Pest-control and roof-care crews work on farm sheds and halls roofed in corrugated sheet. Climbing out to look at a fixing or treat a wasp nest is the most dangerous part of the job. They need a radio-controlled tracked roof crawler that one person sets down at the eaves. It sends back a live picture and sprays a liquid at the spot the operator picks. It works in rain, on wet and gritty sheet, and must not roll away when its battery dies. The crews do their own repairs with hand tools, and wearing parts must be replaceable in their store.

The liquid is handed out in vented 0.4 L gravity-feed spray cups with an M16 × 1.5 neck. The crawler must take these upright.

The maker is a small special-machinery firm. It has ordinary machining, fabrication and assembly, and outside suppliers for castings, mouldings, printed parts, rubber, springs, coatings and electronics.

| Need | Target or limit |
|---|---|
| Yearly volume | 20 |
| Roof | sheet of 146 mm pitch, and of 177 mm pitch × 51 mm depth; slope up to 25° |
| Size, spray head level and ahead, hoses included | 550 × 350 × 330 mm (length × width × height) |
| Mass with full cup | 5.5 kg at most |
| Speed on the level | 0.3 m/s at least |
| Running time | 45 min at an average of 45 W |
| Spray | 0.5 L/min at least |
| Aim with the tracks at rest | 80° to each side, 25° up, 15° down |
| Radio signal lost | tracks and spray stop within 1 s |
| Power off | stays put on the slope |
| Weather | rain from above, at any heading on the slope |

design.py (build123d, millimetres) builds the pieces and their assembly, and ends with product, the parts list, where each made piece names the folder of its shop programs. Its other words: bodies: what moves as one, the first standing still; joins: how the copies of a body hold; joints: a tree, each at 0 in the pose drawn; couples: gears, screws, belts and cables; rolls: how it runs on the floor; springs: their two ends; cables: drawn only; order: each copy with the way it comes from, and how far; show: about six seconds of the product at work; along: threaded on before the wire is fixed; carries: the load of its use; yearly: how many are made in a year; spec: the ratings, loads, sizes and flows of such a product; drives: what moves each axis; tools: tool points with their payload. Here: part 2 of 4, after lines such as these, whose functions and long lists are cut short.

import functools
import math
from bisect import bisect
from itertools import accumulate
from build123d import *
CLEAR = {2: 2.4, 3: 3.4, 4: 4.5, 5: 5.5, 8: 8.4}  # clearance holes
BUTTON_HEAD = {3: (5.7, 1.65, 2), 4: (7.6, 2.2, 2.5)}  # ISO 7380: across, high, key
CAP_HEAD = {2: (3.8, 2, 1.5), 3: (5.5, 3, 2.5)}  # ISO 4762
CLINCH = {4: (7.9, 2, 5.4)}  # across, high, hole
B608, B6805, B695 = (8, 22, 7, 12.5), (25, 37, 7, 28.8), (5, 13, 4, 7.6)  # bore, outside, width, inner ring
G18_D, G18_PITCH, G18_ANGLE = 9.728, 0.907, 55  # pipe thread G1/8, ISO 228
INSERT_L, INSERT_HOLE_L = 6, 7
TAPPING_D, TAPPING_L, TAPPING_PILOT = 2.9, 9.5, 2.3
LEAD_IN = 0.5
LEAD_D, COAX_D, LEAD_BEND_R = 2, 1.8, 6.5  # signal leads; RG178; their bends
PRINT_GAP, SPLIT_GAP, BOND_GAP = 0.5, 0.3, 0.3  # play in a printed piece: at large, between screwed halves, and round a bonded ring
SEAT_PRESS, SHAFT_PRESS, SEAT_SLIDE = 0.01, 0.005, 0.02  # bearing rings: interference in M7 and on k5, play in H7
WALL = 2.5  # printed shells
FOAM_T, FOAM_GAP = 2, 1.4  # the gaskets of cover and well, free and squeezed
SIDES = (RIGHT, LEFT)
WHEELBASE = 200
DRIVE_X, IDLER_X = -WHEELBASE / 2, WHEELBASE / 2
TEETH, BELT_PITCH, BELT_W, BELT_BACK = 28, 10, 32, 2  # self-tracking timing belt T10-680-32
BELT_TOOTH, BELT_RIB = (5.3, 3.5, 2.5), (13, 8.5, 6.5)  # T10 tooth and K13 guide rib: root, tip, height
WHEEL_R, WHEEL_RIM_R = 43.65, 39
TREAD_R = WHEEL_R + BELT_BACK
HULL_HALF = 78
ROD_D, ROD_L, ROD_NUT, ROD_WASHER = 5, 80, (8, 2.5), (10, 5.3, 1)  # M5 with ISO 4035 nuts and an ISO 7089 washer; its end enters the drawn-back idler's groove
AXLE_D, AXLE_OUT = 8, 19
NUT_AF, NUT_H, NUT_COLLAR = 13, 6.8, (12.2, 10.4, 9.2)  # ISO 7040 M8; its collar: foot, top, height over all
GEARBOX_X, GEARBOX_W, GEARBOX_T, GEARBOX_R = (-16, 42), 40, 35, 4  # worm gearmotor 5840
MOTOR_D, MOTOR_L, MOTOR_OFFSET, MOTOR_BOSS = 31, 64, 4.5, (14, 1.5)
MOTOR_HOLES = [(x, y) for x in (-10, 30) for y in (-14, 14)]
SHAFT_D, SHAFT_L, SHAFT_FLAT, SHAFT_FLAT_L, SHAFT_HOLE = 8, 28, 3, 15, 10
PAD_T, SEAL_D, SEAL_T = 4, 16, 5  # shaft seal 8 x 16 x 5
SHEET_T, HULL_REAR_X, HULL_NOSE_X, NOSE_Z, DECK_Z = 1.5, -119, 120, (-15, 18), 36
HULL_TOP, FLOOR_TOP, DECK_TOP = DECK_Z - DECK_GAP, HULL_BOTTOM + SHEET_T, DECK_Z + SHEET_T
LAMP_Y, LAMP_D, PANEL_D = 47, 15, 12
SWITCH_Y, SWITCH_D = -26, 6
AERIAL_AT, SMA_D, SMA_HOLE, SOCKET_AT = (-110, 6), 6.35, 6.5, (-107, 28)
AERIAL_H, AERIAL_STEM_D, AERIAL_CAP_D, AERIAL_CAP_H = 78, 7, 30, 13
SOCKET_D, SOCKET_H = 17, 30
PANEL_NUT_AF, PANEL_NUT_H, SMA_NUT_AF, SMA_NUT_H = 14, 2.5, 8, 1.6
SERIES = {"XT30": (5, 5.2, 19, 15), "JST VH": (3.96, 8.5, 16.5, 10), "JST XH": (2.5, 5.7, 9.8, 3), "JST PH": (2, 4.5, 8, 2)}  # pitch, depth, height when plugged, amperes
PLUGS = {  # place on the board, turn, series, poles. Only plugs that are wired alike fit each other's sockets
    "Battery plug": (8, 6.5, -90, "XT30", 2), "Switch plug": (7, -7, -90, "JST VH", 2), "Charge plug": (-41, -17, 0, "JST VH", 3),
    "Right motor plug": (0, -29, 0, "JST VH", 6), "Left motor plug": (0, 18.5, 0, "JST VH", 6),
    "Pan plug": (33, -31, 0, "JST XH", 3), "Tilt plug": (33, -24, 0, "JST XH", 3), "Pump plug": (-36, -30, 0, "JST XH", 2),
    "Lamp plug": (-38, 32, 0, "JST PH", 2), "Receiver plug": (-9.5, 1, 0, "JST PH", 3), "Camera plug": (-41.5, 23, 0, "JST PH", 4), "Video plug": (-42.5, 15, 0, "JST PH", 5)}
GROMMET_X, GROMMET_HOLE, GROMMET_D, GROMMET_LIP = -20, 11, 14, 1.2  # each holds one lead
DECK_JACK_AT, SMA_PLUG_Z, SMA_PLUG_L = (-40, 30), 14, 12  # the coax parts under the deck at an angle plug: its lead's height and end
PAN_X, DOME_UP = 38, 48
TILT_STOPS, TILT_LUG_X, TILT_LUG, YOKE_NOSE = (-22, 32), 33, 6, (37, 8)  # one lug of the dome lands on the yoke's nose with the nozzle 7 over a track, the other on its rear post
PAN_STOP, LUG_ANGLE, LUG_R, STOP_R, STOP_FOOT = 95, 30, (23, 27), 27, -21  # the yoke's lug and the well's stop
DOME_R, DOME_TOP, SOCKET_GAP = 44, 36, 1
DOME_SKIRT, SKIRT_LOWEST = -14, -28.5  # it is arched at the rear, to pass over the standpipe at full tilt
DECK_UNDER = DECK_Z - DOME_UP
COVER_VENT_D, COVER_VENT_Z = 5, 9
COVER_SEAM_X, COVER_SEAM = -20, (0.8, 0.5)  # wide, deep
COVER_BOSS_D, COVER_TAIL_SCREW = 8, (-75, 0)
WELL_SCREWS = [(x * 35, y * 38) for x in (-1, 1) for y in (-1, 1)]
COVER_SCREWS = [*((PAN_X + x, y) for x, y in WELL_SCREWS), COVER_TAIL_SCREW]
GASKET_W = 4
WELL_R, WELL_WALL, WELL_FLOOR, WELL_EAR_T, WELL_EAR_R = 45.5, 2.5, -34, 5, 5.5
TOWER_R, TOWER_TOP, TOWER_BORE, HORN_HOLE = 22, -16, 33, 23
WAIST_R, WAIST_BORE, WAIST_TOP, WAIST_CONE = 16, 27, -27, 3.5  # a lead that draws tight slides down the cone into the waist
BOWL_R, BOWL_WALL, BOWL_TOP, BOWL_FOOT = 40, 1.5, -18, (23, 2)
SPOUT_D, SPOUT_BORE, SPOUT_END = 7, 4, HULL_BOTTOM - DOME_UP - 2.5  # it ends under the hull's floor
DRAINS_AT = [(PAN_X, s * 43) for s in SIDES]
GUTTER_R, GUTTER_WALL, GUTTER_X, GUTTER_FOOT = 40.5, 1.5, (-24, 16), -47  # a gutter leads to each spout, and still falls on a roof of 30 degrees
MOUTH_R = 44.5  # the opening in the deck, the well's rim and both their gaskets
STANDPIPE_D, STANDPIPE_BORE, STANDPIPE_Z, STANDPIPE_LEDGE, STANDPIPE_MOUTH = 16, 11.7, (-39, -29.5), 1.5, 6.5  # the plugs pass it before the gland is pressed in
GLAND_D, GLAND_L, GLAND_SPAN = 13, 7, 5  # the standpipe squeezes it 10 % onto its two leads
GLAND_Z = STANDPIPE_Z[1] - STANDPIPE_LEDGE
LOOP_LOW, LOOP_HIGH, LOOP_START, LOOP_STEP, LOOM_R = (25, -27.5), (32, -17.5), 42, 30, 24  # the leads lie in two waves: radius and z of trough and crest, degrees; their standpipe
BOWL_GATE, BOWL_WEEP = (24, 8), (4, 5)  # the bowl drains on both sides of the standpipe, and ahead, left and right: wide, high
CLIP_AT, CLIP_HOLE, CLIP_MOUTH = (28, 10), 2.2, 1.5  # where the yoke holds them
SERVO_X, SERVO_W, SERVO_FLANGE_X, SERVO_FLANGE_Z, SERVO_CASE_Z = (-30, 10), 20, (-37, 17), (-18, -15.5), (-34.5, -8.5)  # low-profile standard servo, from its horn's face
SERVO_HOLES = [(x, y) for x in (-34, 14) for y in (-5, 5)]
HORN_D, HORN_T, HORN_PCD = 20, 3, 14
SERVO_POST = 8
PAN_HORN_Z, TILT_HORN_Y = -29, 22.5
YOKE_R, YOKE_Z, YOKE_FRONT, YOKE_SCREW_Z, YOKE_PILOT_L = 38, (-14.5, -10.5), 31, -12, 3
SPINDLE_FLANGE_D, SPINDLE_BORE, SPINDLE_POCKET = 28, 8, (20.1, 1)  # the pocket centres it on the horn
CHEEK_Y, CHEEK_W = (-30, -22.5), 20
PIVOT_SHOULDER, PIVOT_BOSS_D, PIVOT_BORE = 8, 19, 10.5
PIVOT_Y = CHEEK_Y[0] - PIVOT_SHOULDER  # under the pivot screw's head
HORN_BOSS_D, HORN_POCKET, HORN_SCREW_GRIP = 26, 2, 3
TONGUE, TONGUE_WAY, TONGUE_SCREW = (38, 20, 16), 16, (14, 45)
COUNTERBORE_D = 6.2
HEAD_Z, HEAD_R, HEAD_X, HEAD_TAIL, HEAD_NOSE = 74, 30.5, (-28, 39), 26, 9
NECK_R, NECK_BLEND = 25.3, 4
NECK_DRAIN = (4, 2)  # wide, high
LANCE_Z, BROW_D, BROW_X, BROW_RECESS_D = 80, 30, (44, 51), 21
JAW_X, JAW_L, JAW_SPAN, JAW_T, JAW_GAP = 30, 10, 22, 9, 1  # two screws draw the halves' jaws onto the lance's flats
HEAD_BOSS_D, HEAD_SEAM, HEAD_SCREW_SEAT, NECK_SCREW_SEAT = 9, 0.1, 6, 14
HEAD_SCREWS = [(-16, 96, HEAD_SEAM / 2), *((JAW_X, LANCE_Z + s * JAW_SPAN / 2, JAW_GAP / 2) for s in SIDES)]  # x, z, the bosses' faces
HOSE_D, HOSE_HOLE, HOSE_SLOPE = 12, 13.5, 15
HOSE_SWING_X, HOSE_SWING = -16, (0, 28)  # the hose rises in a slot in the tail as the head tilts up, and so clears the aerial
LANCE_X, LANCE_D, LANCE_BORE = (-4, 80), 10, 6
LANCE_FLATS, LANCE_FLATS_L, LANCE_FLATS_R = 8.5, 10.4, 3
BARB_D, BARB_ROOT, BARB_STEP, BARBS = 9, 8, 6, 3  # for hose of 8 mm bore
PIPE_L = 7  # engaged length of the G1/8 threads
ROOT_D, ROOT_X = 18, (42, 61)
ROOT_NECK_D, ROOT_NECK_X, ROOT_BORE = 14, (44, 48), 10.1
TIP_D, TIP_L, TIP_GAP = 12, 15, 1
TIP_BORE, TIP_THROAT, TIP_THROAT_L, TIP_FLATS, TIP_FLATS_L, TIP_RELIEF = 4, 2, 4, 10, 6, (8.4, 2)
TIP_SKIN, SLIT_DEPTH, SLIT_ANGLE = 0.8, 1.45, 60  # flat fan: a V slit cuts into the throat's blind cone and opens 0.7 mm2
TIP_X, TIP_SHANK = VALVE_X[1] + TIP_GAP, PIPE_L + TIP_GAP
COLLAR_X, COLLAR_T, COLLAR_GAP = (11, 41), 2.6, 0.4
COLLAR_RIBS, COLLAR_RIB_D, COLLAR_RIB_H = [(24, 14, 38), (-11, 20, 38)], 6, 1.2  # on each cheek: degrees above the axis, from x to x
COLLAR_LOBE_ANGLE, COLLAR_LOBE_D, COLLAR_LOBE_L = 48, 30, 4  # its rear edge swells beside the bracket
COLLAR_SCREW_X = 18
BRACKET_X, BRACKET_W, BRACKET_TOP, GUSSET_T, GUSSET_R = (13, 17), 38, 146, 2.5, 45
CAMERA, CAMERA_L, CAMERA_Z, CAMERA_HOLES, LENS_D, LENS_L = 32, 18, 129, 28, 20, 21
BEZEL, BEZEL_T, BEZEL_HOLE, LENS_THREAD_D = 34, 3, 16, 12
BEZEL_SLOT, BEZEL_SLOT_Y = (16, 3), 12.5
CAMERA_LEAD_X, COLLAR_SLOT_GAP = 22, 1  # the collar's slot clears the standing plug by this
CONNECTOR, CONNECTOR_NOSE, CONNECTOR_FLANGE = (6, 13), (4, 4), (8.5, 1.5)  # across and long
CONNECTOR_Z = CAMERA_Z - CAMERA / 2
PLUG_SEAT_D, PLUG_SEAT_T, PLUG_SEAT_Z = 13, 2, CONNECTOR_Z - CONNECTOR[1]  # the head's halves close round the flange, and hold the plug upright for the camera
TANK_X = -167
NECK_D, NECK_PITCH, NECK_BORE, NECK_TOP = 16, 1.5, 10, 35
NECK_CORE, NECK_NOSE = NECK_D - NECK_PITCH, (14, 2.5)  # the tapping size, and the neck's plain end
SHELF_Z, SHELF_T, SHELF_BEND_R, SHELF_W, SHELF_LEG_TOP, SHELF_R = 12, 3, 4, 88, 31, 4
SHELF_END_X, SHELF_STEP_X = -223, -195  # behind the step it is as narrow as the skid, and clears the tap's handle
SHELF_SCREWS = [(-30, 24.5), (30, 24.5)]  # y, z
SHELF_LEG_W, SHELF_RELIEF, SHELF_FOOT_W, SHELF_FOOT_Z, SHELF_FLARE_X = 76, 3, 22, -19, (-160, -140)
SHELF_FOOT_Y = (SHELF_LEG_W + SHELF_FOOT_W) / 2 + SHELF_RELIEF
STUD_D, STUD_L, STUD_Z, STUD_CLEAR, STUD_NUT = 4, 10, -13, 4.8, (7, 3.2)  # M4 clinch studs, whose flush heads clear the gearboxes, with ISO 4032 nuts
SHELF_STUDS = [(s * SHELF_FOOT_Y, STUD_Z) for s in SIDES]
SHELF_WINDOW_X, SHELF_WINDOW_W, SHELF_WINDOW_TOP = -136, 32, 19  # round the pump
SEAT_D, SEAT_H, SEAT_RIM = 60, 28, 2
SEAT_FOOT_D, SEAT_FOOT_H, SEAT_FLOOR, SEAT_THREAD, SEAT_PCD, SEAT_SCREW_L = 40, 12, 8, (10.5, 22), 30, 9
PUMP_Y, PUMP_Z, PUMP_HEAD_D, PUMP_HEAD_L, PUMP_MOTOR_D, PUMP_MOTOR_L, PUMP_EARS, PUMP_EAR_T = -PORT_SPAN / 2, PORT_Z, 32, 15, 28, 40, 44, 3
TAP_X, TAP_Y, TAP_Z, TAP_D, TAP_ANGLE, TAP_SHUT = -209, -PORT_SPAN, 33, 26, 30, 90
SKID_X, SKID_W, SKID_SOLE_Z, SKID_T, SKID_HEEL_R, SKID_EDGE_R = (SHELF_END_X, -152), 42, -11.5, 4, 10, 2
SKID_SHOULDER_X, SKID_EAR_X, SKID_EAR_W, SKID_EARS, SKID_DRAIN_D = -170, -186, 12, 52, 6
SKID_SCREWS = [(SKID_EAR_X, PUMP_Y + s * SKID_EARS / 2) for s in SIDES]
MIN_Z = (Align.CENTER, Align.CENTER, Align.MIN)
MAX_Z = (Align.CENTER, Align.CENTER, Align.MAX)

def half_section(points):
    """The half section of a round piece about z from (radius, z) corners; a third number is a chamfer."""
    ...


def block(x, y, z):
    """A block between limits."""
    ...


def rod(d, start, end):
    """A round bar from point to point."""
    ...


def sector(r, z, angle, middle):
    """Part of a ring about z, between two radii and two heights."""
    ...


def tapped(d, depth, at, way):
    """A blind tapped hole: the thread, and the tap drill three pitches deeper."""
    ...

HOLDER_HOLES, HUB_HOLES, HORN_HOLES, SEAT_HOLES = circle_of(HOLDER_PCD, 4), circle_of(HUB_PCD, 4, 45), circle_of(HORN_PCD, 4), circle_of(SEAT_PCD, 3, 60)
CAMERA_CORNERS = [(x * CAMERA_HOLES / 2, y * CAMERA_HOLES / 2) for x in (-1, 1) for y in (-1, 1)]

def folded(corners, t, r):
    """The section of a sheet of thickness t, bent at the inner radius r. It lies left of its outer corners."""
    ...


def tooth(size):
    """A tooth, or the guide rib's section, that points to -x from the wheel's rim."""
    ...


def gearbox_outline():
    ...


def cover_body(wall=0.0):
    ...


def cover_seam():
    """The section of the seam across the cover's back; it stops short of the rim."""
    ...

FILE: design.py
def make_cover():
    """z = 0 is its rim, which presses the gasket; the bosses stand on the deck. The socket's wall reaches down to the gasket all round,
    and the vent passes through a rib, so that drops run into the well on any slope and never reach the radios."""
    seam, vent = cover_seam(), [(x, 0, COVER_VENT_Z) for x in (PAN_X, HULL_NOSE_X)]
    with BuildPart() as bosses:
        with BuildSketch(Plane.XY.offset(-FOAM_GAP)):
            with Locations(*COVER_SCREWS):
                Circle(COVER_BOSS_D / 2)
        extrude(amount=DOME_R)
    with BuildPart() as inside:
        with Locations((PAN_X, 0)):
            Cylinder(WELL_R + WELL_WALL, 2 * DOME_R)
        add([bosses.part, block((PAN_X, HULL_NOSE_X), (-COVER_VENT_D, COVER_VENT_D), (-DOME_R, DOME_R))])
    with BuildPart() as cover:
        add(cover_body())
        add(cover_body(WALL) - inside.part, mode=Mode.SUBTRACT)
        add(bosses.part & block((-WHEELBASE, WHEELBASE), (-HULL_HALF, HULL_HALF), (-FOAM_GAP, 1)))
        with Locations((PAN_X, 0, DOME_UP - DECK_TOP - FOAM_GAP)):
            Sphere(DOME_R + SOCKET_GAP, mode=Mode.SUBTRACT)
            Cylinder(DOME_R + SOCKET_GAP, DOME_R, align=MAX_Z, mode=Mode.SUBTRACT)
        add([rod(4, (x, y, -FOAM_GAP), (x, y, INSERT_HOLE_L - FOAM_GAP)) for x, y in COVER_SCREWS], mode=Mode.SUBTRACT)  # M3 inserts
        add(rod(COVER_VENT_D, *vent), mode=Mode.SUBTRACT)
        extrude(seam, COVER_SEAM[0] / 2, both=True, mode=Mode.SUBTRACT)
    return cover.part


def gasket_outline():
    """Arcs that follow the cover's rim, with openings for the socket, the radios and the bosses."""
    rim = cover_body().faces().filter_by(Plane.XY).sort_by(SortBy.AREA)[-1].outer_wire()
    flank = max((e for e in rim.edges() if e.center().Y > 0), key=lambda e: e.length)
    on_rim = sorted((flank @ (k / 16) for k in range(1, 16)), key=lambda p: p.X)
    tail, nose = rim.bounding_box().min.X, rim.bounding_box().max.X
    half = [(tail, 0), *((p.X, p.Y) for p in on_rim), (nose, 0)]
    loop = half + [(x, -y) for x, y in half[-2::-1]]
    with BuildSketch() as blank:
        with BuildLine():
            for k in range(0, len(loop) - 1, 2):
                ThreePointArc(*loop[k:k + 3])
        make_face()
    with BuildSketch() as window:
        add(blank.sketch)
        offset(amount=-GASKET_W)
        split(bisect_by=Plane.YZ.offset(COVER_SCREWS[0][0]), keep=Keep.BOTTOM)
        with Locations((PAN_X, 0)):
            Circle(MOUTH_R + GASKET_W, mode=Mode.SUBTRACT)
    with BuildSketch() as sketch:
        add(blank.sketch)
        add(window.sketch, mode=Mode.SUBTRACT)
        with Locations((PAN_X, 0)):
            Circle(MOUTH_R, mode=Mode.SUBTRACT)
        with Locations(*COVER_SCREWS):
            Circle((COVER_BOSS_D + PRINT_GAP) / 2, mode=Mode.SUBTRACT)
    return sketch.sketch


def make_cover_gasket():
    with BuildPart() as gasket:
        extrude(gasket_outline(), FOAM_T, dir=(0, 0, 1))
    return gasket.part


def servo_posts():
    """Two posts on a servo's flange, in the servo's frame, with pilot holes; they rise toward its horn."""
    z = (SERVO_FLANGE_Z[1], SERVO_FLANGE_Z[1] + SERVO_POST)
    with BuildPart() as posts:
        add(block((SERVO_FLANGE_X[0] - 1, SERVO_X[0] - PRINT_GAP), (-SERVO_W / 2, SERVO_W / 2), z))
        add(block((SERVO_X[1] + PRINT_GAP, SERVO_FLANGE_X[1] + 1), (-SERVO_W / 2, SERVO_W / 2), z))
        with Locations(*SERVO_HOLES):
            Hole(TAPPING_PILOT / 2)
    return posts.part


PAN_SERVO = Location((0, 0, PAN_HORN_Z), (0, 0, -90))
TILT_SERVO = Location((0, TILT_HORN_Y, 0), (-90, 0, 0))


def gutters(wall):
    """Both gutters along the well's wall: their room, or with wall their outside."""
    (rear, front), flat, top = GUTTER_X, SPOUT_BORE / 2 + LEAD_IN, WELL_FLOOR + WALL
    with BuildPart() as part:
        with BuildSketch(Plane.XZ):
            Polygon((rear, top), (rear, WELL_FLOOR), (-flat, GUTTER_FOOT), (flat, GUTTER_FOOT), (front, WELL_FLOOR), (front, top), align=None)
            if wall:
                offset(amount=wall, kind=Kind.INTERSECTION)
        extrude(amount=2 * WELL_R, both=True)
        add(rod(2 * (WELL_R + wall), (0, 0, SPOUT_END), (0, 0, WELL_FLOOR if wall else top)), mode=Mode.INTERSECT)
        add(rod(2 * (GUTTER_R - wall), (0, 0, SPOUT_END), (0, 0, 0)), mode=Mode.SUBTRACT)
    return part.part


def make_turret_well():
    """Hangs under the deck, carries the pan servo and its bearing, and catches rain. Its rim presses a gasket; the ears stand on the deck."""
    seat, seat_floor, under, rim = (B6805[1] + BOND_GAP) / 2, TOWER_TOP - B6805[2], WELL_FLOOR - WALL, DECK_UNDER - FOAM_GAP
    (foot, top), bore = STANDPIPE_Z, STANDPIPE_BORE / 2
    with BuildPart() as bowl:  # keeps the leads out of the way of the dome's skirt
        Sphere(BOWL_R)
        add(rod(2 * BOWL_FOOT[0], (0, 0, WELL_FLOOR), (0, 0, WELL_FLOOR + BOWL_FOOT[1])))
        Sphere(BOWL_R - BOWL_WALL, mode=Mode.SUBTRACT)
        add(rod(2 * WELL_R, (0, 0, WELL_FLOOR), (0, 0, BOWL_TOP)), mode=Mode.INTERSECT)
        for turn, (wide, high) in ((180, BOWL_GATE), (-90, BOWL_WEEP), (0, BOWL_WEEP), (90, BOWL_WEEP)):
            add(block((0, WELL_R), (-wide / 2, wide / 2), (WELL_FLOOR, WELL_FLOOR + high)).rotate(Axis.Z, turn), mode=Mode.SUBTRACT)
    with BuildPart() as gland_room:  # the gland comes from below, and the leads pull it against two ledges
        revolve(half_section([(0, foot), (bore + 1, foot), (bore, foot + 1), (bore, top), (0, top)]), Axis.Z)
        add([block(sorted((s * STANDPIPE_MOUTH / 2, s * STANDPIPE_D)), (-STANDPIPE_D, STANDPIPE_D), (GLAND_Z, top)) for s in SIDES], mode=Mode.SUBTRACT)
    with BuildPart() as well:
        with BuildSketch(Plane.XY.offset(DECK_UNDER)):
            for x, y in WELL_SCREWS:
                SlotCenterPoint((0.9 * x, 0.9 * y), (x, y), 2 * WELL_EAR_R)
            Circle(WELL_R + 1, mode=Mode.SUBTRACT)
        extrude(amount=-WELL_EAR_T)
        add(rod(2 * (WELL_R + WELL_WALL) + PRINT_GAP, (0, 0, rim), (0, 0, DECK_UNDER)), mode=Mode.SUBTRACT)
        revolve(half_section([
            (HORN_HOLE / 2, under), (WELL_R + WELL_WALL, under, LEAD_IN), (WELL_R + WELL_WALL, rim), (MOUTH_R, rim), (MOUTH_R, rim - 1), (WELL_R, rim - WALL), (WELL_R, WELL_FLOOR, 1),
            (WAIST_R, WELL_FLOOR), (WAIST_R, WAIST_TOP), (TOWER_R, WAIST_TOP + WAIST_CONE), (TOWER_R, TOWER_TOP), (seat, TOWER_TOP, LEAD_IN), (seat, seat_floor),
            (TOWER_BORE / 2, seat_floor), (TOWER_BORE / 2, seat_floor - 1), (WAIST_BORE / 2, seat_floor - 1), (WAIST_BORE / 2, WELL_FLOOR), (HORN_HOLE / 2, WELL_FLOOR)]), Axis.Z)
        add([bowl.part, PAN_SERVO * servo_posts(), gutters(GUTTER_WALL), rod(STANDPIPE_D, (-LOOM_R, 0, foot), (-LOOM_R, 0, top))])
        add(block((-LOOM_R, 1 - WAIST_R), (-STANDPIPE_D / 4, STANDPIPE_D / 4), (WELL_FLOOR, top)))  # closes the cleft between standpipe and waist
        add(sector((TOWER_R - 1, STOP_R), (STOP_FOOT, TOWER_TOP), 2 * (180 - PAN_STOP) - LUG_ANGLE, 0))  # the yoke's lug meets either end
        add([rod(SPOUT_D, (0, y, GUTTER_FOOT), (0, y, SPOUT_END)) for _, y in DRAINS_AT])
        chamfer(well.edges().group_by(Axis.Z)[0], 1)
        add([gutters(0), *(rod(SPOUT_BORE, (0, y, WELL_FLOOR), (0, y, SPOUT_END)) for _, y in DRAINS_AT), Pos(-LOOM_R, 0) * gland_room.part], mode=Mode.SUBTRACT)
        add([rod(CLEAR[3], (x, y, DECK_UNDER), (x, y, DECK_UNDER - WELL_EAR_T)) for x, y in WELL_SCREWS], mode=Mode.SUBTRACT)
    return well.part


def make_well_gasket():
    with BuildPart() as gasket:
        Cylinder(WELL_R + WELL_WALL, FOAM_T, align=MIN_Z)
        Hole(MOUTH_R)
    return gasket.part


def make_pan_spindle():
    """Carries the pan bearing's inner ring, between the servo's horn and the yoke."""
    journal, pocket, foot, bore = (B6805[0] + SHAFT_PRESS) / 2, SPINDLE_POCKET[0] / 2, PAN_HORN_Z - SPINDLE_POCKET[1], SPINDLE_BORE / 2
    with BuildPart() as spindle:
        revolve(half_section([(bore, PAN_HORN_Z), (pocket, PAN_HORN_Z), (pocket, foot, 0.3), (journal, foot, LEAD_IN), (journal, TOWER_TOP),
                              (SPINDLE_FLANGE_D / 2, TOWER_TOP), (SPINDLE_FLANGE_D / 2, YOKE_Z[0], LEAD_IN), (bore, YOKE_Z[0], LEAD_IN)]), Axis.Z)
        add([rod(CLEAR[3], (x, y, PAN_HORN_Z), (x, y, YOKE_Z[0])) for x, y in HORN_HOLES], mode=Mode.SUBTRACT)
    return spindle.part


def make_yoke():
    """Sits on the pan spindle, and carries the tilt servo and the cheek for the dome's pivot."""
    flange_y, case_y = TILT_HORN_Y + SERVO_FLANGE_Z[0], TILT_HORN_Y + SERVO_CASE_Z[1]
    with BuildPart() as yoke:
        add(block((SERVO_FLANGE_X[0] - 1, SERVO_FLANGE_X[1] + 1), (CHEEK_Y[0], case_y), YOKE_Z))
        add([block((0, YOKE_FRONT), (-case_y, case_y), YOKE_Z), block((0, YOKE_NOSE[0]), (-YOKE_NOSE[1] / 2, YOKE_NOSE[1] / 2), YOKE_Z)])
        add(Pos(0, flange_y - SERVO_POST - TILT_HORN_Y - SERVO_FLANGE_Z[1]) * TILT_SERVO * servo_posts())
        for x in ((SERVO_FLANGE_X[0] - 1, SERVO_X[0] - PRINT_GAP), (SERVO_X[1] + PRINT_GAP, SERVO_FLANGE_X[1] + 1)):
            add(block(x, (flange_y - SERVO_POST, flange_y), (YOKE_Z[1], -SERVO_W / 2)))
        add(block((-CHEEK_W / 2, CHEEK_W / 2), CHEEK_Y, (YOKE_Z[1], 0)))
        add(rod(CHEEK_W, (0, CHEEK_Y[0], 0), (0, CHEEK_Y[1], 0)))
        Cylinder(YOKE_R, 2 * YOKE_R, mode=Mode.INTERSECT)
        add(sector(LUG_R, (STOP_FOOT, YOKE_Z[0]), LUG_ANGLE, 180))
        revolve(half_section([(0, YOKE_Z[0]), (0, YOKE_Z[0] - YOKE_PILOT_L), ((SPINDLE_BORE - SPLIT_GAP) / 2, YOKE_Z[0] - YOKE_PILOT_L, LEAD_IN), ((SPINDLE_BORE - SPLIT_GAP) / 2, YOKE_Z[0])]), Axis.Z)
        for x, y in HORN_HOLES:
            add([rod(CLEAR[3], (x, y, YOKE_Z[0]), (x, y, YOKE_SCREW_Z)), rod(COUNTERBORE_D, (x, y, YOKE_SCREW_Z), (x, y, YOKE_Z[1]))], mode=Mode.SUBTRACT)
        with BuildSketch(Plane.XY.offset(YOKE_Z[0])):  # the leads are pushed into these clips
            with Locations(*[(CLIP_AT[0], s * CLIP_AT[1]) for s in SIDES]):
                Circle(CLIP_HOLE / 2)
                Rectangle(YOKE_FRONT - CLIP_AT[0], CLIP_MOUTH, align=(Align.MIN, Align.CENTER))
        extrude(amount=YOKE_Z[1] - YOKE_Z[0], mode=Mode.SUBTRACT)
        add(rod(5, (0, CHEEK_Y[0], 0), (0, CHEEK_Y[1], 0)), mode=Mode.SUBTRACT)  # M4 insert
    return yoke.part


def make_dome():
    """A ball that pans and tilts in the cover's socket; its tongue carries the head, and has a roof that keeps water in the head off the servos."""
    length, width, height = TONGUE
    with BuildPart() as room:
        Sphere(DOME_R - WALL)
        split(bisect_by=Plane.XY.offset(DOME_TOP - WALL), keep=Keep.BOTTOM)
        add(rod(HORN_BOSS_D, (0, TILT_HORN_Y - HORN_POCKET, 0), (0, DOME_R, 0)), mode=Mode.SUBTRACT)
        add(rod(PIVOT_BOSS_D, (0, CHEEK_Y[0] - 1, 0), (0, -DOME_R, 0)), mode=Mode.SUBTRACT)
        add(block((TILT_LUG_X, DOME_R), (-TILT_LUG / 2, TILT_LUG / 2), (YOKE_Z[1], YOKE_Z[1] + TILT_LUG)).rotate(Axis.Y, TILT_STOPS[0]), mode=Mode.SUBTRACT)
        add(block((-DOME_R, -TILT_LUG_X), (-TILT_LUG / 2, TILT_LUG / 2), (SERVO_W / 2, SERVO_W / 2 + TILT_LUG)).rotate(Axis.Y, TILT_STOPS[1]), mode=Mode.SUBTRACT)
    with BuildPart() as dome:
        Sphere(DOME_R)
        split(bisect_by=Plane.XY.offset(DOME_TOP), keep=Keep.BOTTOM)
        add(room.part, mode=Mode.SUBTRACT)
        split(bisect_by=Plane.XY.offset(DOME_SKIRT), keep=Keep.TOP)
        split(bisect_by=Plane.XY.rotated((0, TILT_STOPS[1], 0)).offset(SKIRT_LOWEST), keep=Keep.TOP)
        with BuildSketch(Plane.XY.offset(DOME_TOP)):
            RectangleRounded(length, width, 2)
        extrude(amount=height)
        chamfer(dome.edges().group_by(Axis.Z)[-1], LEAD_IN)
        with BuildSketch(Plane.XY.offset(DOME_TOP - WALL)):
            Circle(TONGUE_WAY / 2)
        extrude(amount=height + WALL - SHEET_T, mode=Mode.SUBTRACT)
        add(rod(GROMMET_HOLE, (0, 0, DOME_TOP), (0, 0, DOME_TOP + height)), mode=Mode.SUBTRACT)
        add([rod(CLEAR[3], (s * TONGUE_SCREW[0], -width, TONGUE_SCREW[1]), (s * TONGUE_SCREW[0], width, TONGUE_SCREW[1])) for s in SIDES], mode=Mode.SUBTRACT)
        with BuildSketch(Plane.XZ.offset(-TILT_HORN_Y)):  # drops over the horn
            SlotCenterPoint((0, -HORN_D / 2), (0, 0), HORN_D + PRINT_GAP)
        extrude(amount=HORN_POCKET, mode=Mode.SUBTRACT)
        for x, z in HORN_HOLES:
            seat = (x, TILT_HORN_Y + HORN_SCREW_GRIP, z)
            add([rod(CLEAR[3], (x, TILT_HORN_Y, z), seat), rod(COUNTERBORE_D, seat, (x, DOME_R, z))], mode=Mode.SUBTRACT)
        add([rod(B695[1] + BOND_GAP, (0, PIVOT_Y + B695[2], 0), (0, -DOME_R, 0)), rod(PIVOT_BORE, (0, CHEEK_Y[0], 0), (0, PIVOT_Y, 0))], mode=Mode.SUBTRACT)
    return dome.part


def barrel(wall):
    """The head's barrel, less wall."""
    r = HEAD_R - wall
    with BuildPart() as part:
        with BuildSketch(Plane.XY.offset(HEAD_Z)):
            with Locations((sum(HEAD_X) / 2, 0)):
                Rectangle(HEAD_X[1] - HEAD_X[0], 2 * r)
            with Locations((HEAD_X[0], 0)):
                Ellipse(HEAD_TAIL - wall, r)
            with Locations((HEAD_X[1], 0)):
                Ellipse(HEAD_NOSE - wall, r)
            split(bisect_by=Plane.XZ)
        revolve(axis=Axis((0, 0, HEAD_Z), (1, 0, 0)))
    return part.part.rotate(Axis((0, 0, HEAD_Z), (1, 0, 0)), -90)


HOSE_OUT = Vector(-math.cos(math.radians(HOSE_SLOPE)), 0, math.sin(math.radians(HOSE_SLOPE)))


def hose_slot():
    """The room that the hose sweeps in the head's tail."""
    root = Vector(HOSE_SWING_X, 0, LANCE_Z)
    ends = [root + Vector(-math.cos(a), 0, math.sin(a)) * 2 * HEAD_R for a in map(math.radians, HOSE_SWING)]
    with BuildPart() as slot:
        extrude(Face(Wire.make_polygon([root, *ends])), HOSE_HOLE / 2, both=True)
        add([rod(HOSE_HOLE, root, end) for end in ends])
    return slot.part


def lance_flats():
    """What is cut from both sides of the lance, seen from above."""
    with BuildSketch() as sketch:
        with Locations(*[(0, s * (LANCE_FLATS / 2 + LANCE_FLATS_R)) for s in SIDES]):
            SlotCenterToCenter(LANCE_FLATS_L, 2 * LANCE_FLATS_R)
    return sketch.sketch

@functools.cache
def head_shell():
    """Barrel, neck and brow, hollow, with all that both halves share."""
    axis = lambda x: (x, 0, LANCE_Z)
    seat = lambda z: (CAMERA_LEAD_X, 0, PLUG_SEAT_Z + z)
    foot, half, jaw_x, pocket = DOME_TOP, TONGUE[1] / 2, (JAW_X - JAW_L / 2, JAW_X + JAW_L / 2), (LANCE_D + SPLIT_GAP) / 2
    with BuildPart() as room:
        add([barrel(WALL), rod(2 * (NECK_R - WALL), (0, 0, foot), (0, 0, HEAD_Z))])
        add(rod(BROW_D, axis(BROW_X[0] + PRINT_GAP / 2), axis(BROW_X[1])), mode=Mode.SUBTRACT)
        add([rod(HEAD_BOSS_D, (x, s * face, z), (x, s * HEAD_R, z)) for x, z, face in HEAD_SCREWS for s in SIDES], mode=Mode.SUBTRACT)
        add([rod(HEAD_BOSS_D, (x * TONGUE_SCREW[0], y * half, TONGUE_SCREW[1]), (x * TONGUE_SCREW[0], y * NECK_R, TONGUE_SCREW[1])) for x in SIDES for y in SIDES], mode=Mode.SUBTRACT)
        add([block(jaw_x, sorted((s * JAW_GAP / 2, s * JAW_T)), (LANCE_Z - JAW_SPAN / 2, LANCE_Z + JAW_SPAN / 2)) for s in SIDES], mode=Mode.SUBTRACT)
        add(block(jaw_x, (-LANCE_FLATS / 2, LANCE_FLATS / 2), (LANCE_Z - pocket, LANCE_Z + pocket)))
        add(rod(HEAD_BOSS_D, (COLLAR_SCREW_X, HEAD_R - INSERT_HOLE_L - 2, HEAD_Z), (COLLAR_SCREW_X, HEAD_R, HEAD_Z)), mode=Mode.SUBTRACT)
        add(rod(PLUG_SEAT_D, seat(-PLUG_SEAT_T), seat(CONNECTOR[1])), mode=Mode.SUBTRACT)
    with BuildPart() as head:
        add([barrel(0), rod(2 * NECK_R, (0, 0, foot), (0, 0, HEAD_Z))])
        fillet([e for e in head.edges() if e.geom_type == GeomType.BSPLINE and e.bounding_box().max.Z < HEAD_Z], NECK_BLEND)
        add(rod(BROW_D, axis(HEAD_X[1]), axis(BROW_X[1])))
        fillet(head.edges().filter_by(GeomType.CIRCLE).group_by(Axis.X)[-1], 3)
        add(room.part, mode=Mode.SUBTRACT)
        add([rod(BROW_RECESS_D, axis(ROOT_NECK_X[1] - PRINT_GAP / 2), axis(BROW_X[1])), rod(ROOT_NECK_D + SPLIT_GAP, axis(HEAD_X[1]), axis(BROW_X[1])),
             hose_slot()], mode=Mode.SUBTRACT)
        add([rod(CONNECTOR[0] + PRINT_GAP, seat(0), seat(CONNECTOR[1])), rod(CONNECTOR_FLANGE[0] + PRINT_GAP, seat(0), seat(CONNECTOR_FLANGE[1] + SPLIT_GAP)),
             rod(LEAD_D + 2 * PRINT_GAP, seat(-PLUG_SEAT_T), seat(0))], mode=Mode.SUBTRACT)
        add(block((-HEAD_R, HEAD_R), (-NECK_DRAIN[0] / 2, NECK_DRAIN[0] / 2), (foot, foot + NECK_DRAIN[1])), mode=Mode.SUBTRACT)  # water runs out over the dome, into the well
    return head.part


HEAD_JOINS = [*((x, z, face, HEAD_SCREW_SEAT) for x, z, face in HEAD_SCREWS),
              *((s * TONGUE_SCREW[0], TONGUE_SCREW[1], TONGUE[1] / 2, NECK_SCREW_SEAT) for s in SIDES)]  # x, z, the bosses' faces, the screw's seat


def make_head_right():
    with BuildPart() as half:
        add(head_shell())
        split(bisect_by=Plane.XZ.offset(HEAD_SEAM / 2), keep=Keep.TOP)
        add([rod(4, (x, -face, z), (x, -face - INSERT_HOLE_L, z)) for x, z, face, _ in HEAD_JOINS], mode=Mode.SUBTRACT)  # M3 inserts
    return half.part


def make_head_left():
    with BuildPart() as half:
        add(head_shell())
        split(bisect_by=Plane.XZ.offset(-HEAD_SEAM / 2), keep=Keep.BOTTOM)
        for x, z, face, seat in HEAD_JOINS:
            add([rod(CLEAR[3], (x, face, z), (x, seat, z)), rod(COUNTERBORE_D, (x, seat, z), (x, HEAD_R, z))], mode=Mode.SUBTRACT)
        add(rod(4, (COLLAR_SCREW_X, HEAD_R - INSERT_HOLE_L, HEAD_Z), (COLLAR_SCREW_X, HEAD_R + 1, HEAD_Z)), mode=Mode.SUBTRACT)  # M3 insert
    return half.part


COLLAR_R = HEAD_R + COLLAR_GAP + COLLAR_T


def make_collar():
    """Slides on over the head's nose, is keyed by the neck, and carries the camera. A slot, open to the rear and bridged by the bracket, passes the camera's plug."""
    axis = lambda x: (x, 0, HEAD_Z)
    foot, toe = HEAD_Z + HEAD_R / 2, HEAD_Z + COLLAR_R - 5
    cheek = lambda x, r, angle, side: (x, side * r * math.cos(math.radians(angle)), HEAD_Z + r * math.sin(math.radians(angle)))
    rear, rib_r = COLLAR_X[0] - COLLAR_LOBE_L, COLLAR_R + COLLAR_RIB_H - COLLAR_RIB_D / 2
    with BuildPart() as lobes:
        add([rod(COLLAR_LOBE_D, *(cheek(rear + COLLAR_LOBE_D / 2, r, COLLAR_LOBE_ANGLE, s) for r in (NECK_R, 2 * HEAD_R))) for s in SIDES])
        add(rod(2 * COLLAR_R, axis(rear), axis(BRACKET_X[0])), mode=Mode.INTERSECT)
    with BuildPart() as ribs:
        add([rod(COLLAR_RIB_D, *(cheek(x, rib_r, angle, s) for x in ends)) for angle, *ends in COLLAR_RIBS for s in SIDES])
        fillet(ribs.edges().filter_by(GeomType.CIRCLE), WALL)
    with BuildPart() as collar:
        add(rod(2 * COLLAR_R, axis(COLLAR_X[0]), axis(COLLAR_X[1])))
        fillet(collar.edges().filter_by(GeomType.CIRCLE), 1.5)
        add([lobes.part, ribs.part])
        add(block(BRACKET_X, (-BRACKET_W / 2, BRACKET_W / 2), (foot, BRACKET_TOP)))
        with BuildSketch(Plane.XZ.offset(BRACKET_W / 2)):
            with BuildLine():
                Polyline((COLLAR_X[1] - 2, toe), (COLLAR_X[1] - 2, foot), (BRACKET_X[0], foot), (BRACKET_X[0], BRACKET_TOP), (BRACKET_X[1] + 2, BRACKET_TOP))
                RadiusArc((BRACKET_X[1] + 2, BRACKET_TOP), (COLLAR_X[1] - 2, toe), -GUSSET_R)
            make_face()
        mirror(extrude(amount=-GUSSET_T), Plane.XZ)
        bore = HEAD_R + COLLAR_GAP
        inside = [(0, -COLLAR_LOBE_L), (bore + LEAD_IN, -COLLAR_LOBE_L), (bore + LEAD_IN, 0), (bore, LEAD_IN), (bore, COLLAR_X[1]), (0, COLLAR_X[1])]
        revolve(Plane.YZ.offset(COLLAR_X[0]) * half_section(inside).moved(Pos(0, HEAD_Z)), Axis(axis(0), (1, 0, 0)), mode=Mode.SUBTRACT)
        add(rod(HEAD_BOSS_D, (COLLAR_SCREW_X, HEAD_R, HEAD_Z), (COLLAR_SCREW_X, COLLAR_R - 1, HEAD_Z)))  # the screw draws this pad onto the head
        add(rod(2 * (NECK_R + NECK_BLEND + PRINT_GAP), (0, 0, DOME_TOP), (0, 0, HEAD_Z - 7)), mode=Mode.SUBTRACT)
        add([rod(CLEAR[2], (BRACKET_X[0], y, CAMERA_Z + z), (BRACKET_X[1], y, CAMERA_Z + z)) for y, z in CAMERA_CORNERS], mode=Mode.SUBTRACT)
        add(rod(CLEAR[3], axis(COLLAR_SCREW_X), (COLLAR_SCREW_X, COLLAR_R + 1, HEAD_Z)), mode=Mode.SUBTRACT)
        with BuildSketch(Plane.XY.offset(HEAD_Z)):
            SlotCenterPoint((rear, 0), (CAMERA_LEAD_X, 0), CONNECTOR[0] + 2 * COLLAR_SLOT_GAP)
        extrude(amount=CONNECTOR_Z + CONNECTOR_NOSE[1] + COLLAR_SLOT_GAP - HEAD_Z, mode=Mode.SUBTRACT)
    return collar.part


def make_camera_bezel():
    with BuildPart() as bezel:
        with BuildSketch():
            RectangleRounded(BEZEL, BEZEL, 2)
        extrude(amount=BEZEL_T)
        Hole(BEZEL_HOLE / 2)
        with BuildSketch():
            with Locations(*[(0, s * BEZEL_SLOT_Y) for s in SIDES]):
                SlotOverall(*BEZEL_SLOT)
        extrude(amount=BEZEL_T, mode=Mode.SUBTRACT)
        with Locations(*CAMERA_CORNERS):
            Hole(2 / 2)  # M2
    return bezel.part


LANCE_L, LANCE_THREAD_L = LANCE_X[1] - LANCE_X[0], PIPE_L + 3


def make_lance():
    """From tube; a hose barb at z = 0, G1/8 at the far end."""
    r = LANCE_D / 2
    barbs = [p for k in range(BARBS) for p in ((BARB_ROOT / 2, k * BARB_STEP), (BARB_D / 2, k * BARB_STEP + 3.5), (BARB_D / 2, k * BARB_STEP + 4), (BARB_ROOT / 2, k * BARB_STEP + 5.5))]
    with BuildPart() as lance:
        revolve(half_section([
            (LANCE_BORE / 2, 0), *barbs, (BARB_ROOT / 2, BARBS * BARB_STEP + 2), (r, BARBS * BARB_STEP + 3),
            (r, LANCE_L - LANCE_THREAD_L - 1), (G18_D / 2, LANCE_L - LANCE_THREAD_L), (G18_D / 2, LANCE_L, 0.7), (LANCE_BORE / 2, LANCE_L)]), Axis.Z)
        extrude(Plane((0, 0, JAW_X - LANCE_X[0]), x_dir=(0, 0, 1), z_dir=(1, 0, 0)) * lance_flats(), r, both=True, mode=Mode.SUBTRACT)
    return lance.part


def make_root_bush():
    length, (a, b), bore = ROOT_X[1] - ROOT_X[0], (x - ROOT_X[0] for x in ROOT_NECK_X), ROOT_BORE / 2
    with BuildPart() as bush:
        revolve(half_section([(bore, 0), (ROOT_D / 2, 0), (ROOT_D / 2, a), (ROOT_NECK_D / 2, a), (ROOT_NECK_D / 2, b), (ROOT_D / 2, b), (ROOT_D / 2, length, 2), (bore, length, LEAD_IN)]), Axis.Z)
    return bush.part


def make_nozzle_tip():
    """z = 0 is its shoulder; G1/8 behind it. It throws a flat fan across the head."""
    point, step, slit = TIP_L - TIP_SKIN, TIP_L - TIP_THROAT_L, SLIT_DEPTH * math.tan(math.radians(SLIT_ANGLE / 2))
    with BuildPart() as tip:
        revolve(half_section([(TIP_BORE / 2, -TIP_SHANK), (G18_D / 2, -TIP_SHANK, 0.7), (G18_D / 2, -TIP_RELIEF[1]), (TIP_RELIEF[0] / 2, -TIP_RELIEF[1]), (TIP_RELIEF[0] / 2, 0),
                              (TIP_D / 2, 0), (TIP_D / 2, TIP_L, 1), (0, TIP_L), (0, point), (TIP_THROAT / 2, point - 0.3 * TIP_THROAT), (TIP_THROAT / 2, step),
                              (TIP_BORE / 2, step - 0.3 * (TIP_BORE - TIP_THROAT))]), Axis.Z)
        with BuildSketch(Plane.XZ):
            Polygon((0, TIP_L - SLIT_DEPTH), (slit, TIP_L), (-slit, TIP_L), align=None)
        extrude(amount=TIP_D / 2, both=True, mode=Mode.SUBTRACT)
        for s in SIDES:  # spanner flats
            add(block((-TIP_D, TIP_D), sorted((s * TIP_FLATS / 2, s * TIP_D)), (TIP_L - TIP_FLATS_L, TIP_L)), mode=Mode.SUBTRACT)
    return tip.part


# ================================================================ tank
SHELF_CORNERS = [(SHELF_END_X, SHELF_Z - SHELF_T), (HULL_REAR_X, SHELF_Z - SHELF_T), (HULL_REAR_X, SHELF_LEG_TOP)]
SHELF_FOOT_CORNERS = [(HULL_REAR_X, SHELF_FOOT_Z), (HULL_REAR_X, SHELF_Z), (SHELF_END_X, SHELF_Z)]
SHELF_RELIEF_Y, SHELF_EDGE_Y = (SHELF_LEG_W + SHELF_RELIEF) / 2, SHELF_FOOT_Y + SHELF_FOOT_W / 2
SHELF_HOLES = [((TANK_X, 0), 17), ((TAP_X, TAP_Y), 10), *(((TANK_X + x, y), CLEAR[3]) for x, y in SEAT_HOLES), *((at, CLINCH[4][2]) for at in SKID_SCREWS)]


def shelf_outline():
    """The bracket from above, drawn on past its folds. A relief parts the leg from each foot."""
    fold, end = HULL_REAR_X - SHELF_T - SHELF_BEND_R, HULL_REAR_X + SHELF_LEG_TOP
    right, left = ([(SHELF_END_X, PUMP_Y + s * SKID_W / 2), (SHELF_STEP_X, PUMP_Y + s * SKID_W / 2), (SHELF_STEP_X, s * SHELF_W / 2),
                    (SHELF_FLARE_X[0], s * SHELF_W / 2), (SHELF_FLARE_X[1], s * SHELF_EDGE_Y), (end, s * SHELF_EDGE_Y)] for s in SIDES)
    with BuildSketch() as sketch:
        Polygon(*right, *left[::-1], align=None)
        fillet(sketch.vertices().filter_by_position(Axis.X, SHELF_END_X, fold), SHELF_R)
        with Locations(*((fold - SHELF_RELIEF, s * SHELF_RELIEF_Y) for s in SIDES)):
            SlotOverall(2 * (end - fold), SHELF_RELIEF, align=(Align.MIN, Align.CENTER), mode=Mode.SUBTRACT)
    return sketch.sketch


def make_tank_bracket():
    leg, foot = (folded(corners, SHELF_T, SHELF_BEND_R) for corners in (SHELF_CORNERS, SHELF_FOOT_CORNERS))
    with BuildPart() as bracket:
        extrude(Plane.XZ * leg, SHELF_RELIEF_Y, both=True)
        for s in SIDES:
            extrude(Plane.XZ.offset(-s * SHELF_RELIEF_Y) * foot, SHELF_EDGE_Y - SHELF_RELIEF_Y, dir=(0, s, 0))
        extrude(shelf_outline(), SHELF_LEG_TOP, both=True, mode=Mode.INTERSECT)
        across = bracket.edges().filter_by(Axis.X).group_by(Axis.Z)
        fillet(across[0] + across[-1], SHELF_R)
        with BuildSketch():
            with Locations((SHELF_WINDOW_X, PUMP_Y)):
                RectangleRounded(SHELF_WINDOW_W, SHELF_WINDOW_W, SHELF_T, align=(Align.MIN, Align.CENTER))
        extrude(amount=SHELF_Z + SHELF_BEND_R, mode=Mode.SUBTRACT)
        with BuildSketch(Plane.YZ.offset(HULL_REAR_X)):
            with Locations((PUMP_Y, SHELF_WINDOW_TOP)):
                RectangleRounded(SHELF_WINDOW_W, SHELF_WINDOW_W, SHELF_T, align=(Align.CENTER, Align.MAX))
        extrude(amount=-SHELF_T, mode=Mode.SUBTRACT)
        for at, d in SHELF_HOLES:
            with Locations(at):
                Hole(d / 2, SHELF_LEG_TOP)
        add([rod(CLEAR[4], (HULL_REAR_X, y, z), (HULL_REAR_X - SHELF_T, y, z)) for y, z in SHELF_SCREWS], mode=Mode.SUBTRACT)
        add([rod(STUD_CLEAR, (HULL_REAR_X, y, z), (HULL_REAR_X - SHELF_T, y, z)) for y, z in SHELF_STUDS], mode=Mode.SUBTRACT)
    return bracket.part


def skid_outline(wall):
    """The skid from the side, less wall on its sole and heel."""
    (rear, front), top, sole = SKID_X, SHELF_Z - SHELF_T, SKID_SOLE_Z + wall
    with BuildSketch(Plane.XZ.offset(-PUMP_Y)) as sketch:
        Polygon((rear + wall, top), (rear + wall, sole), (front, sole), (front, top), align=None)
        fillet(sketch.vertices().sort_by_distance((rear, sole, 0))[0], SKID_HEEL_R - wall)
    return sketch.sketch


def make_tail_skid():
    """In hull coordinates. A trough under both elbows and their hoses; its walls bear on the bracket, and it drains through its heel."""
    (rear, front), top, floor = SKID_X, SHELF_Z - SHELF_T, SKID_SOLE_Z + SKID_T
    with BuildPart() as skid:
        extrude(skid_outline(0), SKID_W / 2, both=True)
        fillet([e for e in skid.edges() if e.center().Z < top - 1 and e.center().X < front - 1 and abs(e.center().Y - PUMP_Y) > 1], SKID_EDGE_R)
        extrude(skid_outline(SKID_T), SKID_W / 2 - WALL, both=True, mode=Mode.SUBTRACT)
        with BuildSketch(Plane.XZ):  # its walls fall away under the seat's screws, and its toe is bevelled
            Polygon((SKID_SHOULDER_X, top), (front, floor + WALL), (front, top), align=None)
            Polygon((front - 2 * SKID_T, SKID_SOLE_Z), (front, SKID_SOLE_Z), (front, SKID_SOLE_Z + WALL), align=None)
        extrude(amount=SKID_W, both=True, mode=Mode.SUBTRACT)
        with BuildSketch(Plane.XY.offset(top)):
            with Locations((SKID_EAR_X, PUMP_Y)):
                SlotCenterToCenter(SKID_EARS, SKID_EAR_W, rotation=90)
                Rectangle(SKID_EAR_W, SKID_W - WALL, mode=Mode.SUBTRACT)
            with Locations(*SKID_SCREWS):
                Circle(CLEAR[4] / 2, mode=Mode.SUBTRACT)
        extrude(amount=-SKID_T)
        add(rod(SKID_DRAIN_D, (rear, 0, floor + SKID_T), (rear + SKID_HEEL_R, 0, floor + SKID_T)), mode=Mode.SUBTRACT)
    return skid.part


def make_tank_seat():
    """Takes the cup's neck from above and a G1/8 elbow from below; the strainer drops through the thread onto its floor."""
    neck, core, (end, mouth) = NECK_D / 2, NECK_CORE / 2, SEAT_THREAD
    with BuildPart() as seat:
        revolve(half_section([
            (G18_D / 2, 0), (SEAT_FOOT_D / 2, 0, LEAD_IN), (SEAT_FOOT_D / 2, SEAT_FOOT_H), (SEAT_D / 2, SEAT_H - 2 * SEAT_RIM), (SEAT_D / 2, SEAT_H, LEAD_IN), (SEAT_D / 2 - SEAT_RIM, SEAT_H),
            (neck + 1, mouth), (neck, mouth - 1), (neck, end), (core, end), (core, SEAT_FLOOR), (G18_D / 2, SEAT_FLOOR)]), Axis.Z)
        add([tapped(3, SEAT_SCREW_L, (x, y, 0), (0, 0, 1)) for x, y in SEAT_HOLES], mode=Mode.SUBTRACT)
    return seat.part


# ================================================================ bought parts
def make_ring(outside, bore, width):
    with BuildPart() as ring:
        Cylinder(outside / 2, width, align=MIN_Z)
        Hole(bore / 2)
    return ring.part


def make_screw(d, length, cap=False):
    across, high, key = (CAP_HEAD if cap else BUTTON_HEAD)[d]
    with BuildPart() as screw:
        with BuildSketch(Plane.XZ):
            with BuildLine():
                Polyline((0.22 * across, high), (0, high), (0, -length), (0.38 * d, -length), (d / 2, 0.12 * d - length), (d / 2, 0), (across / 2, 0), (across / 2, 0.15 * high))
                if cap:
                    Polyline((across / 2, 0.15 * high), (across / 2, high), (0.22 * across, high))
                else:
                    RadiusArc((across / 2, 0.15 * high), (0.22 * across, high), -0.6 * across)
            make_face()
        revolve(axis=Axis.Z)
        with BuildSketch(Plane.XY.offset(high)):
            RegularPolygon(key / 2, 6, major_radius=False)
        extrude(amount=-0.6 * high, mode=Mode.SUBTRACT)
    return screw.part


def make_tapping_screw():
    with BuildPart() as screw:
        revolve(half_section([(0, -TAPPING_L), (0.3, -TAPPING_L), (TAPPING_D / 2, -7.2), (TAPPING_D / 2, 0), (2.75, 0), (2.75, 2.4, 0.9), (0, 2.4)]), Axis.Z)
    return screw.part


def make_set_screw():
    with BuildPart() as screw:
        revolve(half_section([(0, 0), (0, -6), (2, -6, 0.45), (2, 0)]), Axis.Z)
        with BuildSketch():
            RegularPolygon(1, 6, major_radius=False)
        extrude(amount=-2.3, mode=Mode.SUBTRACT)
    return screw.part


def make_pivot_screw():
    with BuildPart() as screw:
        shoulder, tip = -PIVOT_SHOULDER, -PIVOT_SHOULDER - INSERT_L
        revolve(half_section([(0, 3), (0, tip), (2, tip, 0.45), (2, shoulder), (B695[0] / 2, shoulder), (B695[0] / 2, 0), (3.75, 0), (3.75, 3, 0.3)]), Axis.Z)
        with BuildSketch(Plane.XY.offset(3)):
            RegularPolygon(1.5, 6, major_radius=False)
        extrude(amount=-2, mode=Mode.SUBTRACT)
    return screw.part


def make_spring_rod():
    with BuildPart() as stud:
        revolve(half_section([(0, 0), (0, -ROD_L), (ROD_D / 2, -ROD_L, 0.6), (ROD_D / 2, 0)]), Axis.Z)
    return stud.part


def make_nut(d, flats, height):
    with BuildPart() as nut:
        with BuildSketch():
            RegularPolygon(flats / 2, 6, major_radius=False)
        extrude(amount=height)
        revolve(half_section([(d / 2, 0), (0.6 * flats, 0, 0.09 * flats), (0.6 * flats, height, 0.09 * flats), (d / 2, height)] if height > 0.2 * flats + 1 else
                             [(d / 2, 0), (flats, 0), (flats, height), (d / 2, height)]), Axis.Z, mode=Mode.INTERSECT)
    return nut.part


def make_lock_nut():
    foot, top, height = NUT_COLLAR
    with BuildPart() as nut:
        add(make_nut(AXLE_D, NUT_AF, NUT_H))
        revolve(half_section([(AXLE_D / 2, NUT_H), (foot / 2, NUT_H), (top / 2, height), (AXLE_D / 2, height)]), Axis.Z)
    return nut.part


def make_clinch_nut(d):
    across, high, shank = CLINCH[d]
    with BuildPart() as nut:
        revolve(half_section([(d / 2, -0.9), (shank / 2, -0.9), (shank / 2, 0), (across / 2, 0), (across / 2, high), (d / 2, high)]), Axis.Z)
    return nut.part


def make_clinch_stud():
    with BuildPart() as stud:
        revolve(half_section([(0, 0), (STUD_D / 2, 0), (STUD_D / 2, STUD_L, 0.45), (0, STUD_L)]), Axis.Z)
    return stud.part


def make_insert(d):
    with BuildPart() as insert:
        Cylinder((d + 1) / 2, INSERT_L, align=MAX_Z)
        Hole(d / 2)
    return insert.part


def make_inner_ring(size):
    return make_ring(size[3], size[0], size[2])


def make_outer_ring(size):
    _, outside, width, inner = size
    with BuildPart() as ring:
        revolve(half_section([(inner / 2 + 0.1, 0.3), (outside / 2 - 1.5, 0.3), (outside / 2 - 1.5, 0), (outside / 2, 0), (outside / 2, width),
                              (outside / 2 - 1.5, width), (outside / 2 - 1.5, width - 0.3), (inner / 2 + 0.1, width - 0.3)]), Axis.Z)
    return ring.part


def make_belt():
    with BuildPart() as belt:
        with BuildSketch():
            SlotCenterToCenter(WHEELBASE, 2 * TREAD_R)
            SlotCenterToCenter(WHEELBASE, 2 * WHEEL_R, mode=Mode.SUBTRACT)
            straight = [Location((DRIVE_X + k * BELT_PITCH, s * WHEEL_R), s * 90) for k in range(1, WHEELBASE // BELT_PITCH) for s in SIDES]
            wrapped = [Pos(s * IDLER_X, 0) * Rot(0, 0, k * 360 / TEETH - s * 90) * Pos(WHEEL_R, 0) for k in range(TEETH // 2 + 1) for s in SIDES]
            with Locations(*straight, *wrapped):
                add(tooth(BELT_TOOTH))
        extrude(amount=BELT_W / 2, both=True)
        with BuildSketch(mode=Mode.PRIVATE) as loop:
            SlotCenterToCenter(WHEELBASE, 2 * WHEEL_R)
        sweep(Plane.XZ * Pos(IDLER_X + WHEEL_R, 0) * tooth(BELT_RIB), loop.wire())
    return belt.part


MOTOR_END = (GEARBOX_X[1] + MOTOR_L, MOTOR_OFFSET, -GEARBOX_T / 2)


def make_gearmotor():
    """z = 0 is the gearbox's face; the encoder closes the motor's far end."""
    with BuildPart() as motor:
        extrude(gearbox_outline(), -GEARBOX_T)
        add(rod(MOTOR_D, (GEARBOX_X[1] - GEARBOX_R, *MOTOR_END[1:]), MOTOR_END))
        fillet(motor.edges().group_by(Axis.X)[-1], 2)
        Cylinder(MOTOR_BOSS[0] / 2, MOTOR_BOSS[1], align=MIN_Z)
        with Locations(*MOTOR_HOLES):
            Hole(4 / 2, 8)
        Hole(SHAFT_D / 2 + 0.02, GEARBOX_T - 5)
    return motor.part


def make_motor_shaft():
    with BuildPart() as shaft:
        revolve(half_section([(0, 5 - GEARBOX_T), (SHAFT_D / 2, 5 - GEARBOX_T), (SHAFT_D / 2, SHAFT_L, LEAD_IN), (0, SHAFT_L)]), Axis.Z)
        add(block((SHAFT_FLAT, SHAFT_D), (-SHAFT_D, SHAFT_D), (SHAFT_L - SHAFT_FLAT_L, SHAFT_L)), mode=Mode.SUBTRACT)
    return shaft.part


def make_shaft_seal():
    with BuildPart() as seal:
        revolve(half_section([(5, 0), (SEAL_D / 2, 0), (SEAL_D / 2, SEAL_T), (SHAFT_D / 2, SEAL_T), (SHAFT_D / 2, 1.5), (5, 1.5)]), Axis.Z)
    return seal.part


def make_servo():
    with BuildPart() as servo:
        add(block(SERVO_X, (-SERVO_W / 2, SERVO_W / 2), SERVO_CASE_Z))
        fillet(servo.edges().filter_by(Axis.Z), 1)
        add(block(SERVO_FLANGE_X, (1.5 - SERVO_W / 2, SERVO_W / 2 - 1.5), SERVO_FLANGE_Z))
        add(rod(14, (0, 0, SERVO_CASE_Z[1]), (0, 0, SERVO_CASE_Z[1] + 2)))
        with Locations(*SERVO_HOLES):
            Hole(3.4 / 2)
        Hole(6.04 / 2, 16)
    return servo.part


def make_servo_horn():
    """The output spline with its aluminium disc."""
    with BuildPart() as horn:
        revolve(half_section([(0, 0), (0, -16), (3, -16), (3, -6.2), (4.5, -6.2), (4.5, -HORN_T), (HORN_D / 2, -HORN_T), (HORN_D / 2, 0)]), Axis.Z)
        with Locations(*HORN_HOLES):
            Hole(3 / 2)
    return horn.part


def make_box(length, width, height, r):
    """A cased unit that stands on z = 0."""
    with BuildPart() as case:
        Box(length, width, height, align=MIN_Z)
        fillet(case.edges().filter_by(Axis.Z), r)
    return case.part


def make_plug(name):
    """A keyed plug in its upright socket."""
    *_, series, poles = PLUGS[name]
    pitch, depth, height, _ = SERIES[series]
    with BuildPart() as plug:
        if series == "XT30":
            Box(pitch + depth, depth, height, align=MIN_Z)
            chamfer(plug.edges().filter_by(Axis.Z).group_by(Axis.X)[0], 1.5)
        else:
            span = pitch * (poles - 1)
            Box(span + 4, depth, 0.7 * height, align=MIN_Z)
            Box(span + 3, depth - 1.6, height, align=MIN_Z)
            add(block((-span / 2, span / 2), (0, depth / 2), (0, height)))
    return plug.part


def make_grommet(bore=LEAD_D):
    bore, hole, lip = bore / 2, GROMMET_HOLE / 2, GROMMET_D / 2
    with BuildPart() as grommet:
        revolve(half_section([(bore, -GROMMET_LIP), (lip, -GROMMET_LIP), (lip, 0), (hole, 0), (hole, SHEET_T), (lip, SHEET_T), (lip, SHEET_T + GROMMET_LIP), (bore, SHEET_T + GROMMET_LIP)]), Axis.Z)
    return grommet.part


def make_lead_gland():
    """Each hole is slit to the rim, so that a lead goes in sideways; the slits close as it is pressed in."""
    with BuildPart() as gland:
        Cylinder(GLAND_D / 2, GLAND_L, align=MAX_Z)
        with Locations(*[(0, s * GLAND_SPAN / 2) for s in SIDES]):
            Hole(LEAD_D / 2)
    return gland.part


LAMP_BACK, SWITCH_BACK, SOCKET_BACK, JACK_BACK = 15, 18.1, 10, 8


def make_lamp():
    with BuildPart() as lamp:
        Cylinder(LAMP_D / 2, 7, align=MIN_Z)
        fillet(lamp.edges().group_by(Axis.Z)[-1], 3.5)
        Cylinder(PANEL_D / 2, LAMP_BACK, align=MAX_Z)
    return lamp.part


def make_switch():
    with BuildPart() as switch:
        add([block((-6.35, 6.35), (-6.5, 6.5), (-13, -SHEET_T)), block((-2.8, 2.8), (-5, 5), (-SWITCH_BACK, -13))])
        revolve(half_section([(0, -SHEET_T), (SWITCH_D / 2, -SHEET_T), (SWITCH_D / 2, 4), (1.3, 4), (1.7, 11, 0.8), (0, 11)]), Axis.Z)
    return switch.part


def make_charge_socket():
    """With its screw cap on."""
    with BuildPart() as socket:
        r = SOCKET_D / 2
        revolve(half_section([(0, -SOCKET_BACK), (PANEL_D / 2, -SOCKET_BACK), (PANEL_D / 2, 0), (r, 0), (r, 3), (r - 1.5, 3), (r - 1.5, 10), (r, 10), (r, SOCKET_H, 3), (0, SOCKET_H)]), Axis.Z)
    return socket.part


def make_aerial_jack():
    with BuildPart() as jack:
        revolve(half_section([(0, -JACK_BACK), (2.5, -JACK_BACK), (2.5, -SHEET_T - 2), (4.5, -SHEET_T - 2), (4.5, -SHEET_T), (SMA_D / 2, -SHEET_T), (SMA_D / 2, 8), (0, 8)]), Axis.Z)
    return jack.part


def make_coax_plug():
    """SMA angle plug; z = 0 is the panel's face, and its lead leaves along x."""
    with BuildPart() as plug:
        with Locations((0, 0, 3)):
            add(make_nut(SMA_D, SMA_NUT_AF, 7))
        add([rod(SMA_D + 0.5, (0, 0, 8), (0, 0, SMA_PLUG_Z + 3)), rod(4, (0, 0, SMA_PLUG_Z), (SMA_PLUG_L, 0, SMA_PLUG_Z))])
    return plug.part


def make_aerial():
    stem, cap = AERIAL_STEM_D / 2, AERIAL_H - AERIAL_CAP_H
    with BuildPart() as aerial:
        revolve(half_section([(SMA_D / 2, 3), (4.5, 3), (4.5, 14), (stem, 17), (stem, cap - 4), (stem + 2, cap), (AERIAL_CAP_D / 2, cap), (AERIAL_CAP_D / 2, AERIAL_H), (0, AERIAL_H), (0, 8), (SMA_D / 2, 8)]), Axis.Z)
        fillet(aerial.edges().filter_by(GeomType.CIRCLE).group_by(SortBy.RADIUS)[-1], 2.5)
    return aerial.part


def make_camera():
    """Looks along z; its back is z = 0."""
    with BuildPart() as camera:
        add(make_box(CAMERA, CAMERA, CAMERA_L, 1.5))
        Cylinder(BEZEL_HOLE / 2 - 0.5, CAMERA_L + 7, align=MIN_Z)
        with Locations(*CAMERA_CORNERS):
            Hole(2.2 / 2)
        with Locations((0, 0, CAMERA_L + 7)):
            Hole(LENS_THREAD_D / 2, 7)
        socket = Vector(CAMERA / 2, 0, CAMERA_LEAD_X - BRACKET_X[1])
        add(rod(CONNECTOR_NOSE[0], socket, socket - Vector(CONNECTOR_NOSE[1], 0, 0)), mode=Mode.SUBTRACT)
    return camera.part
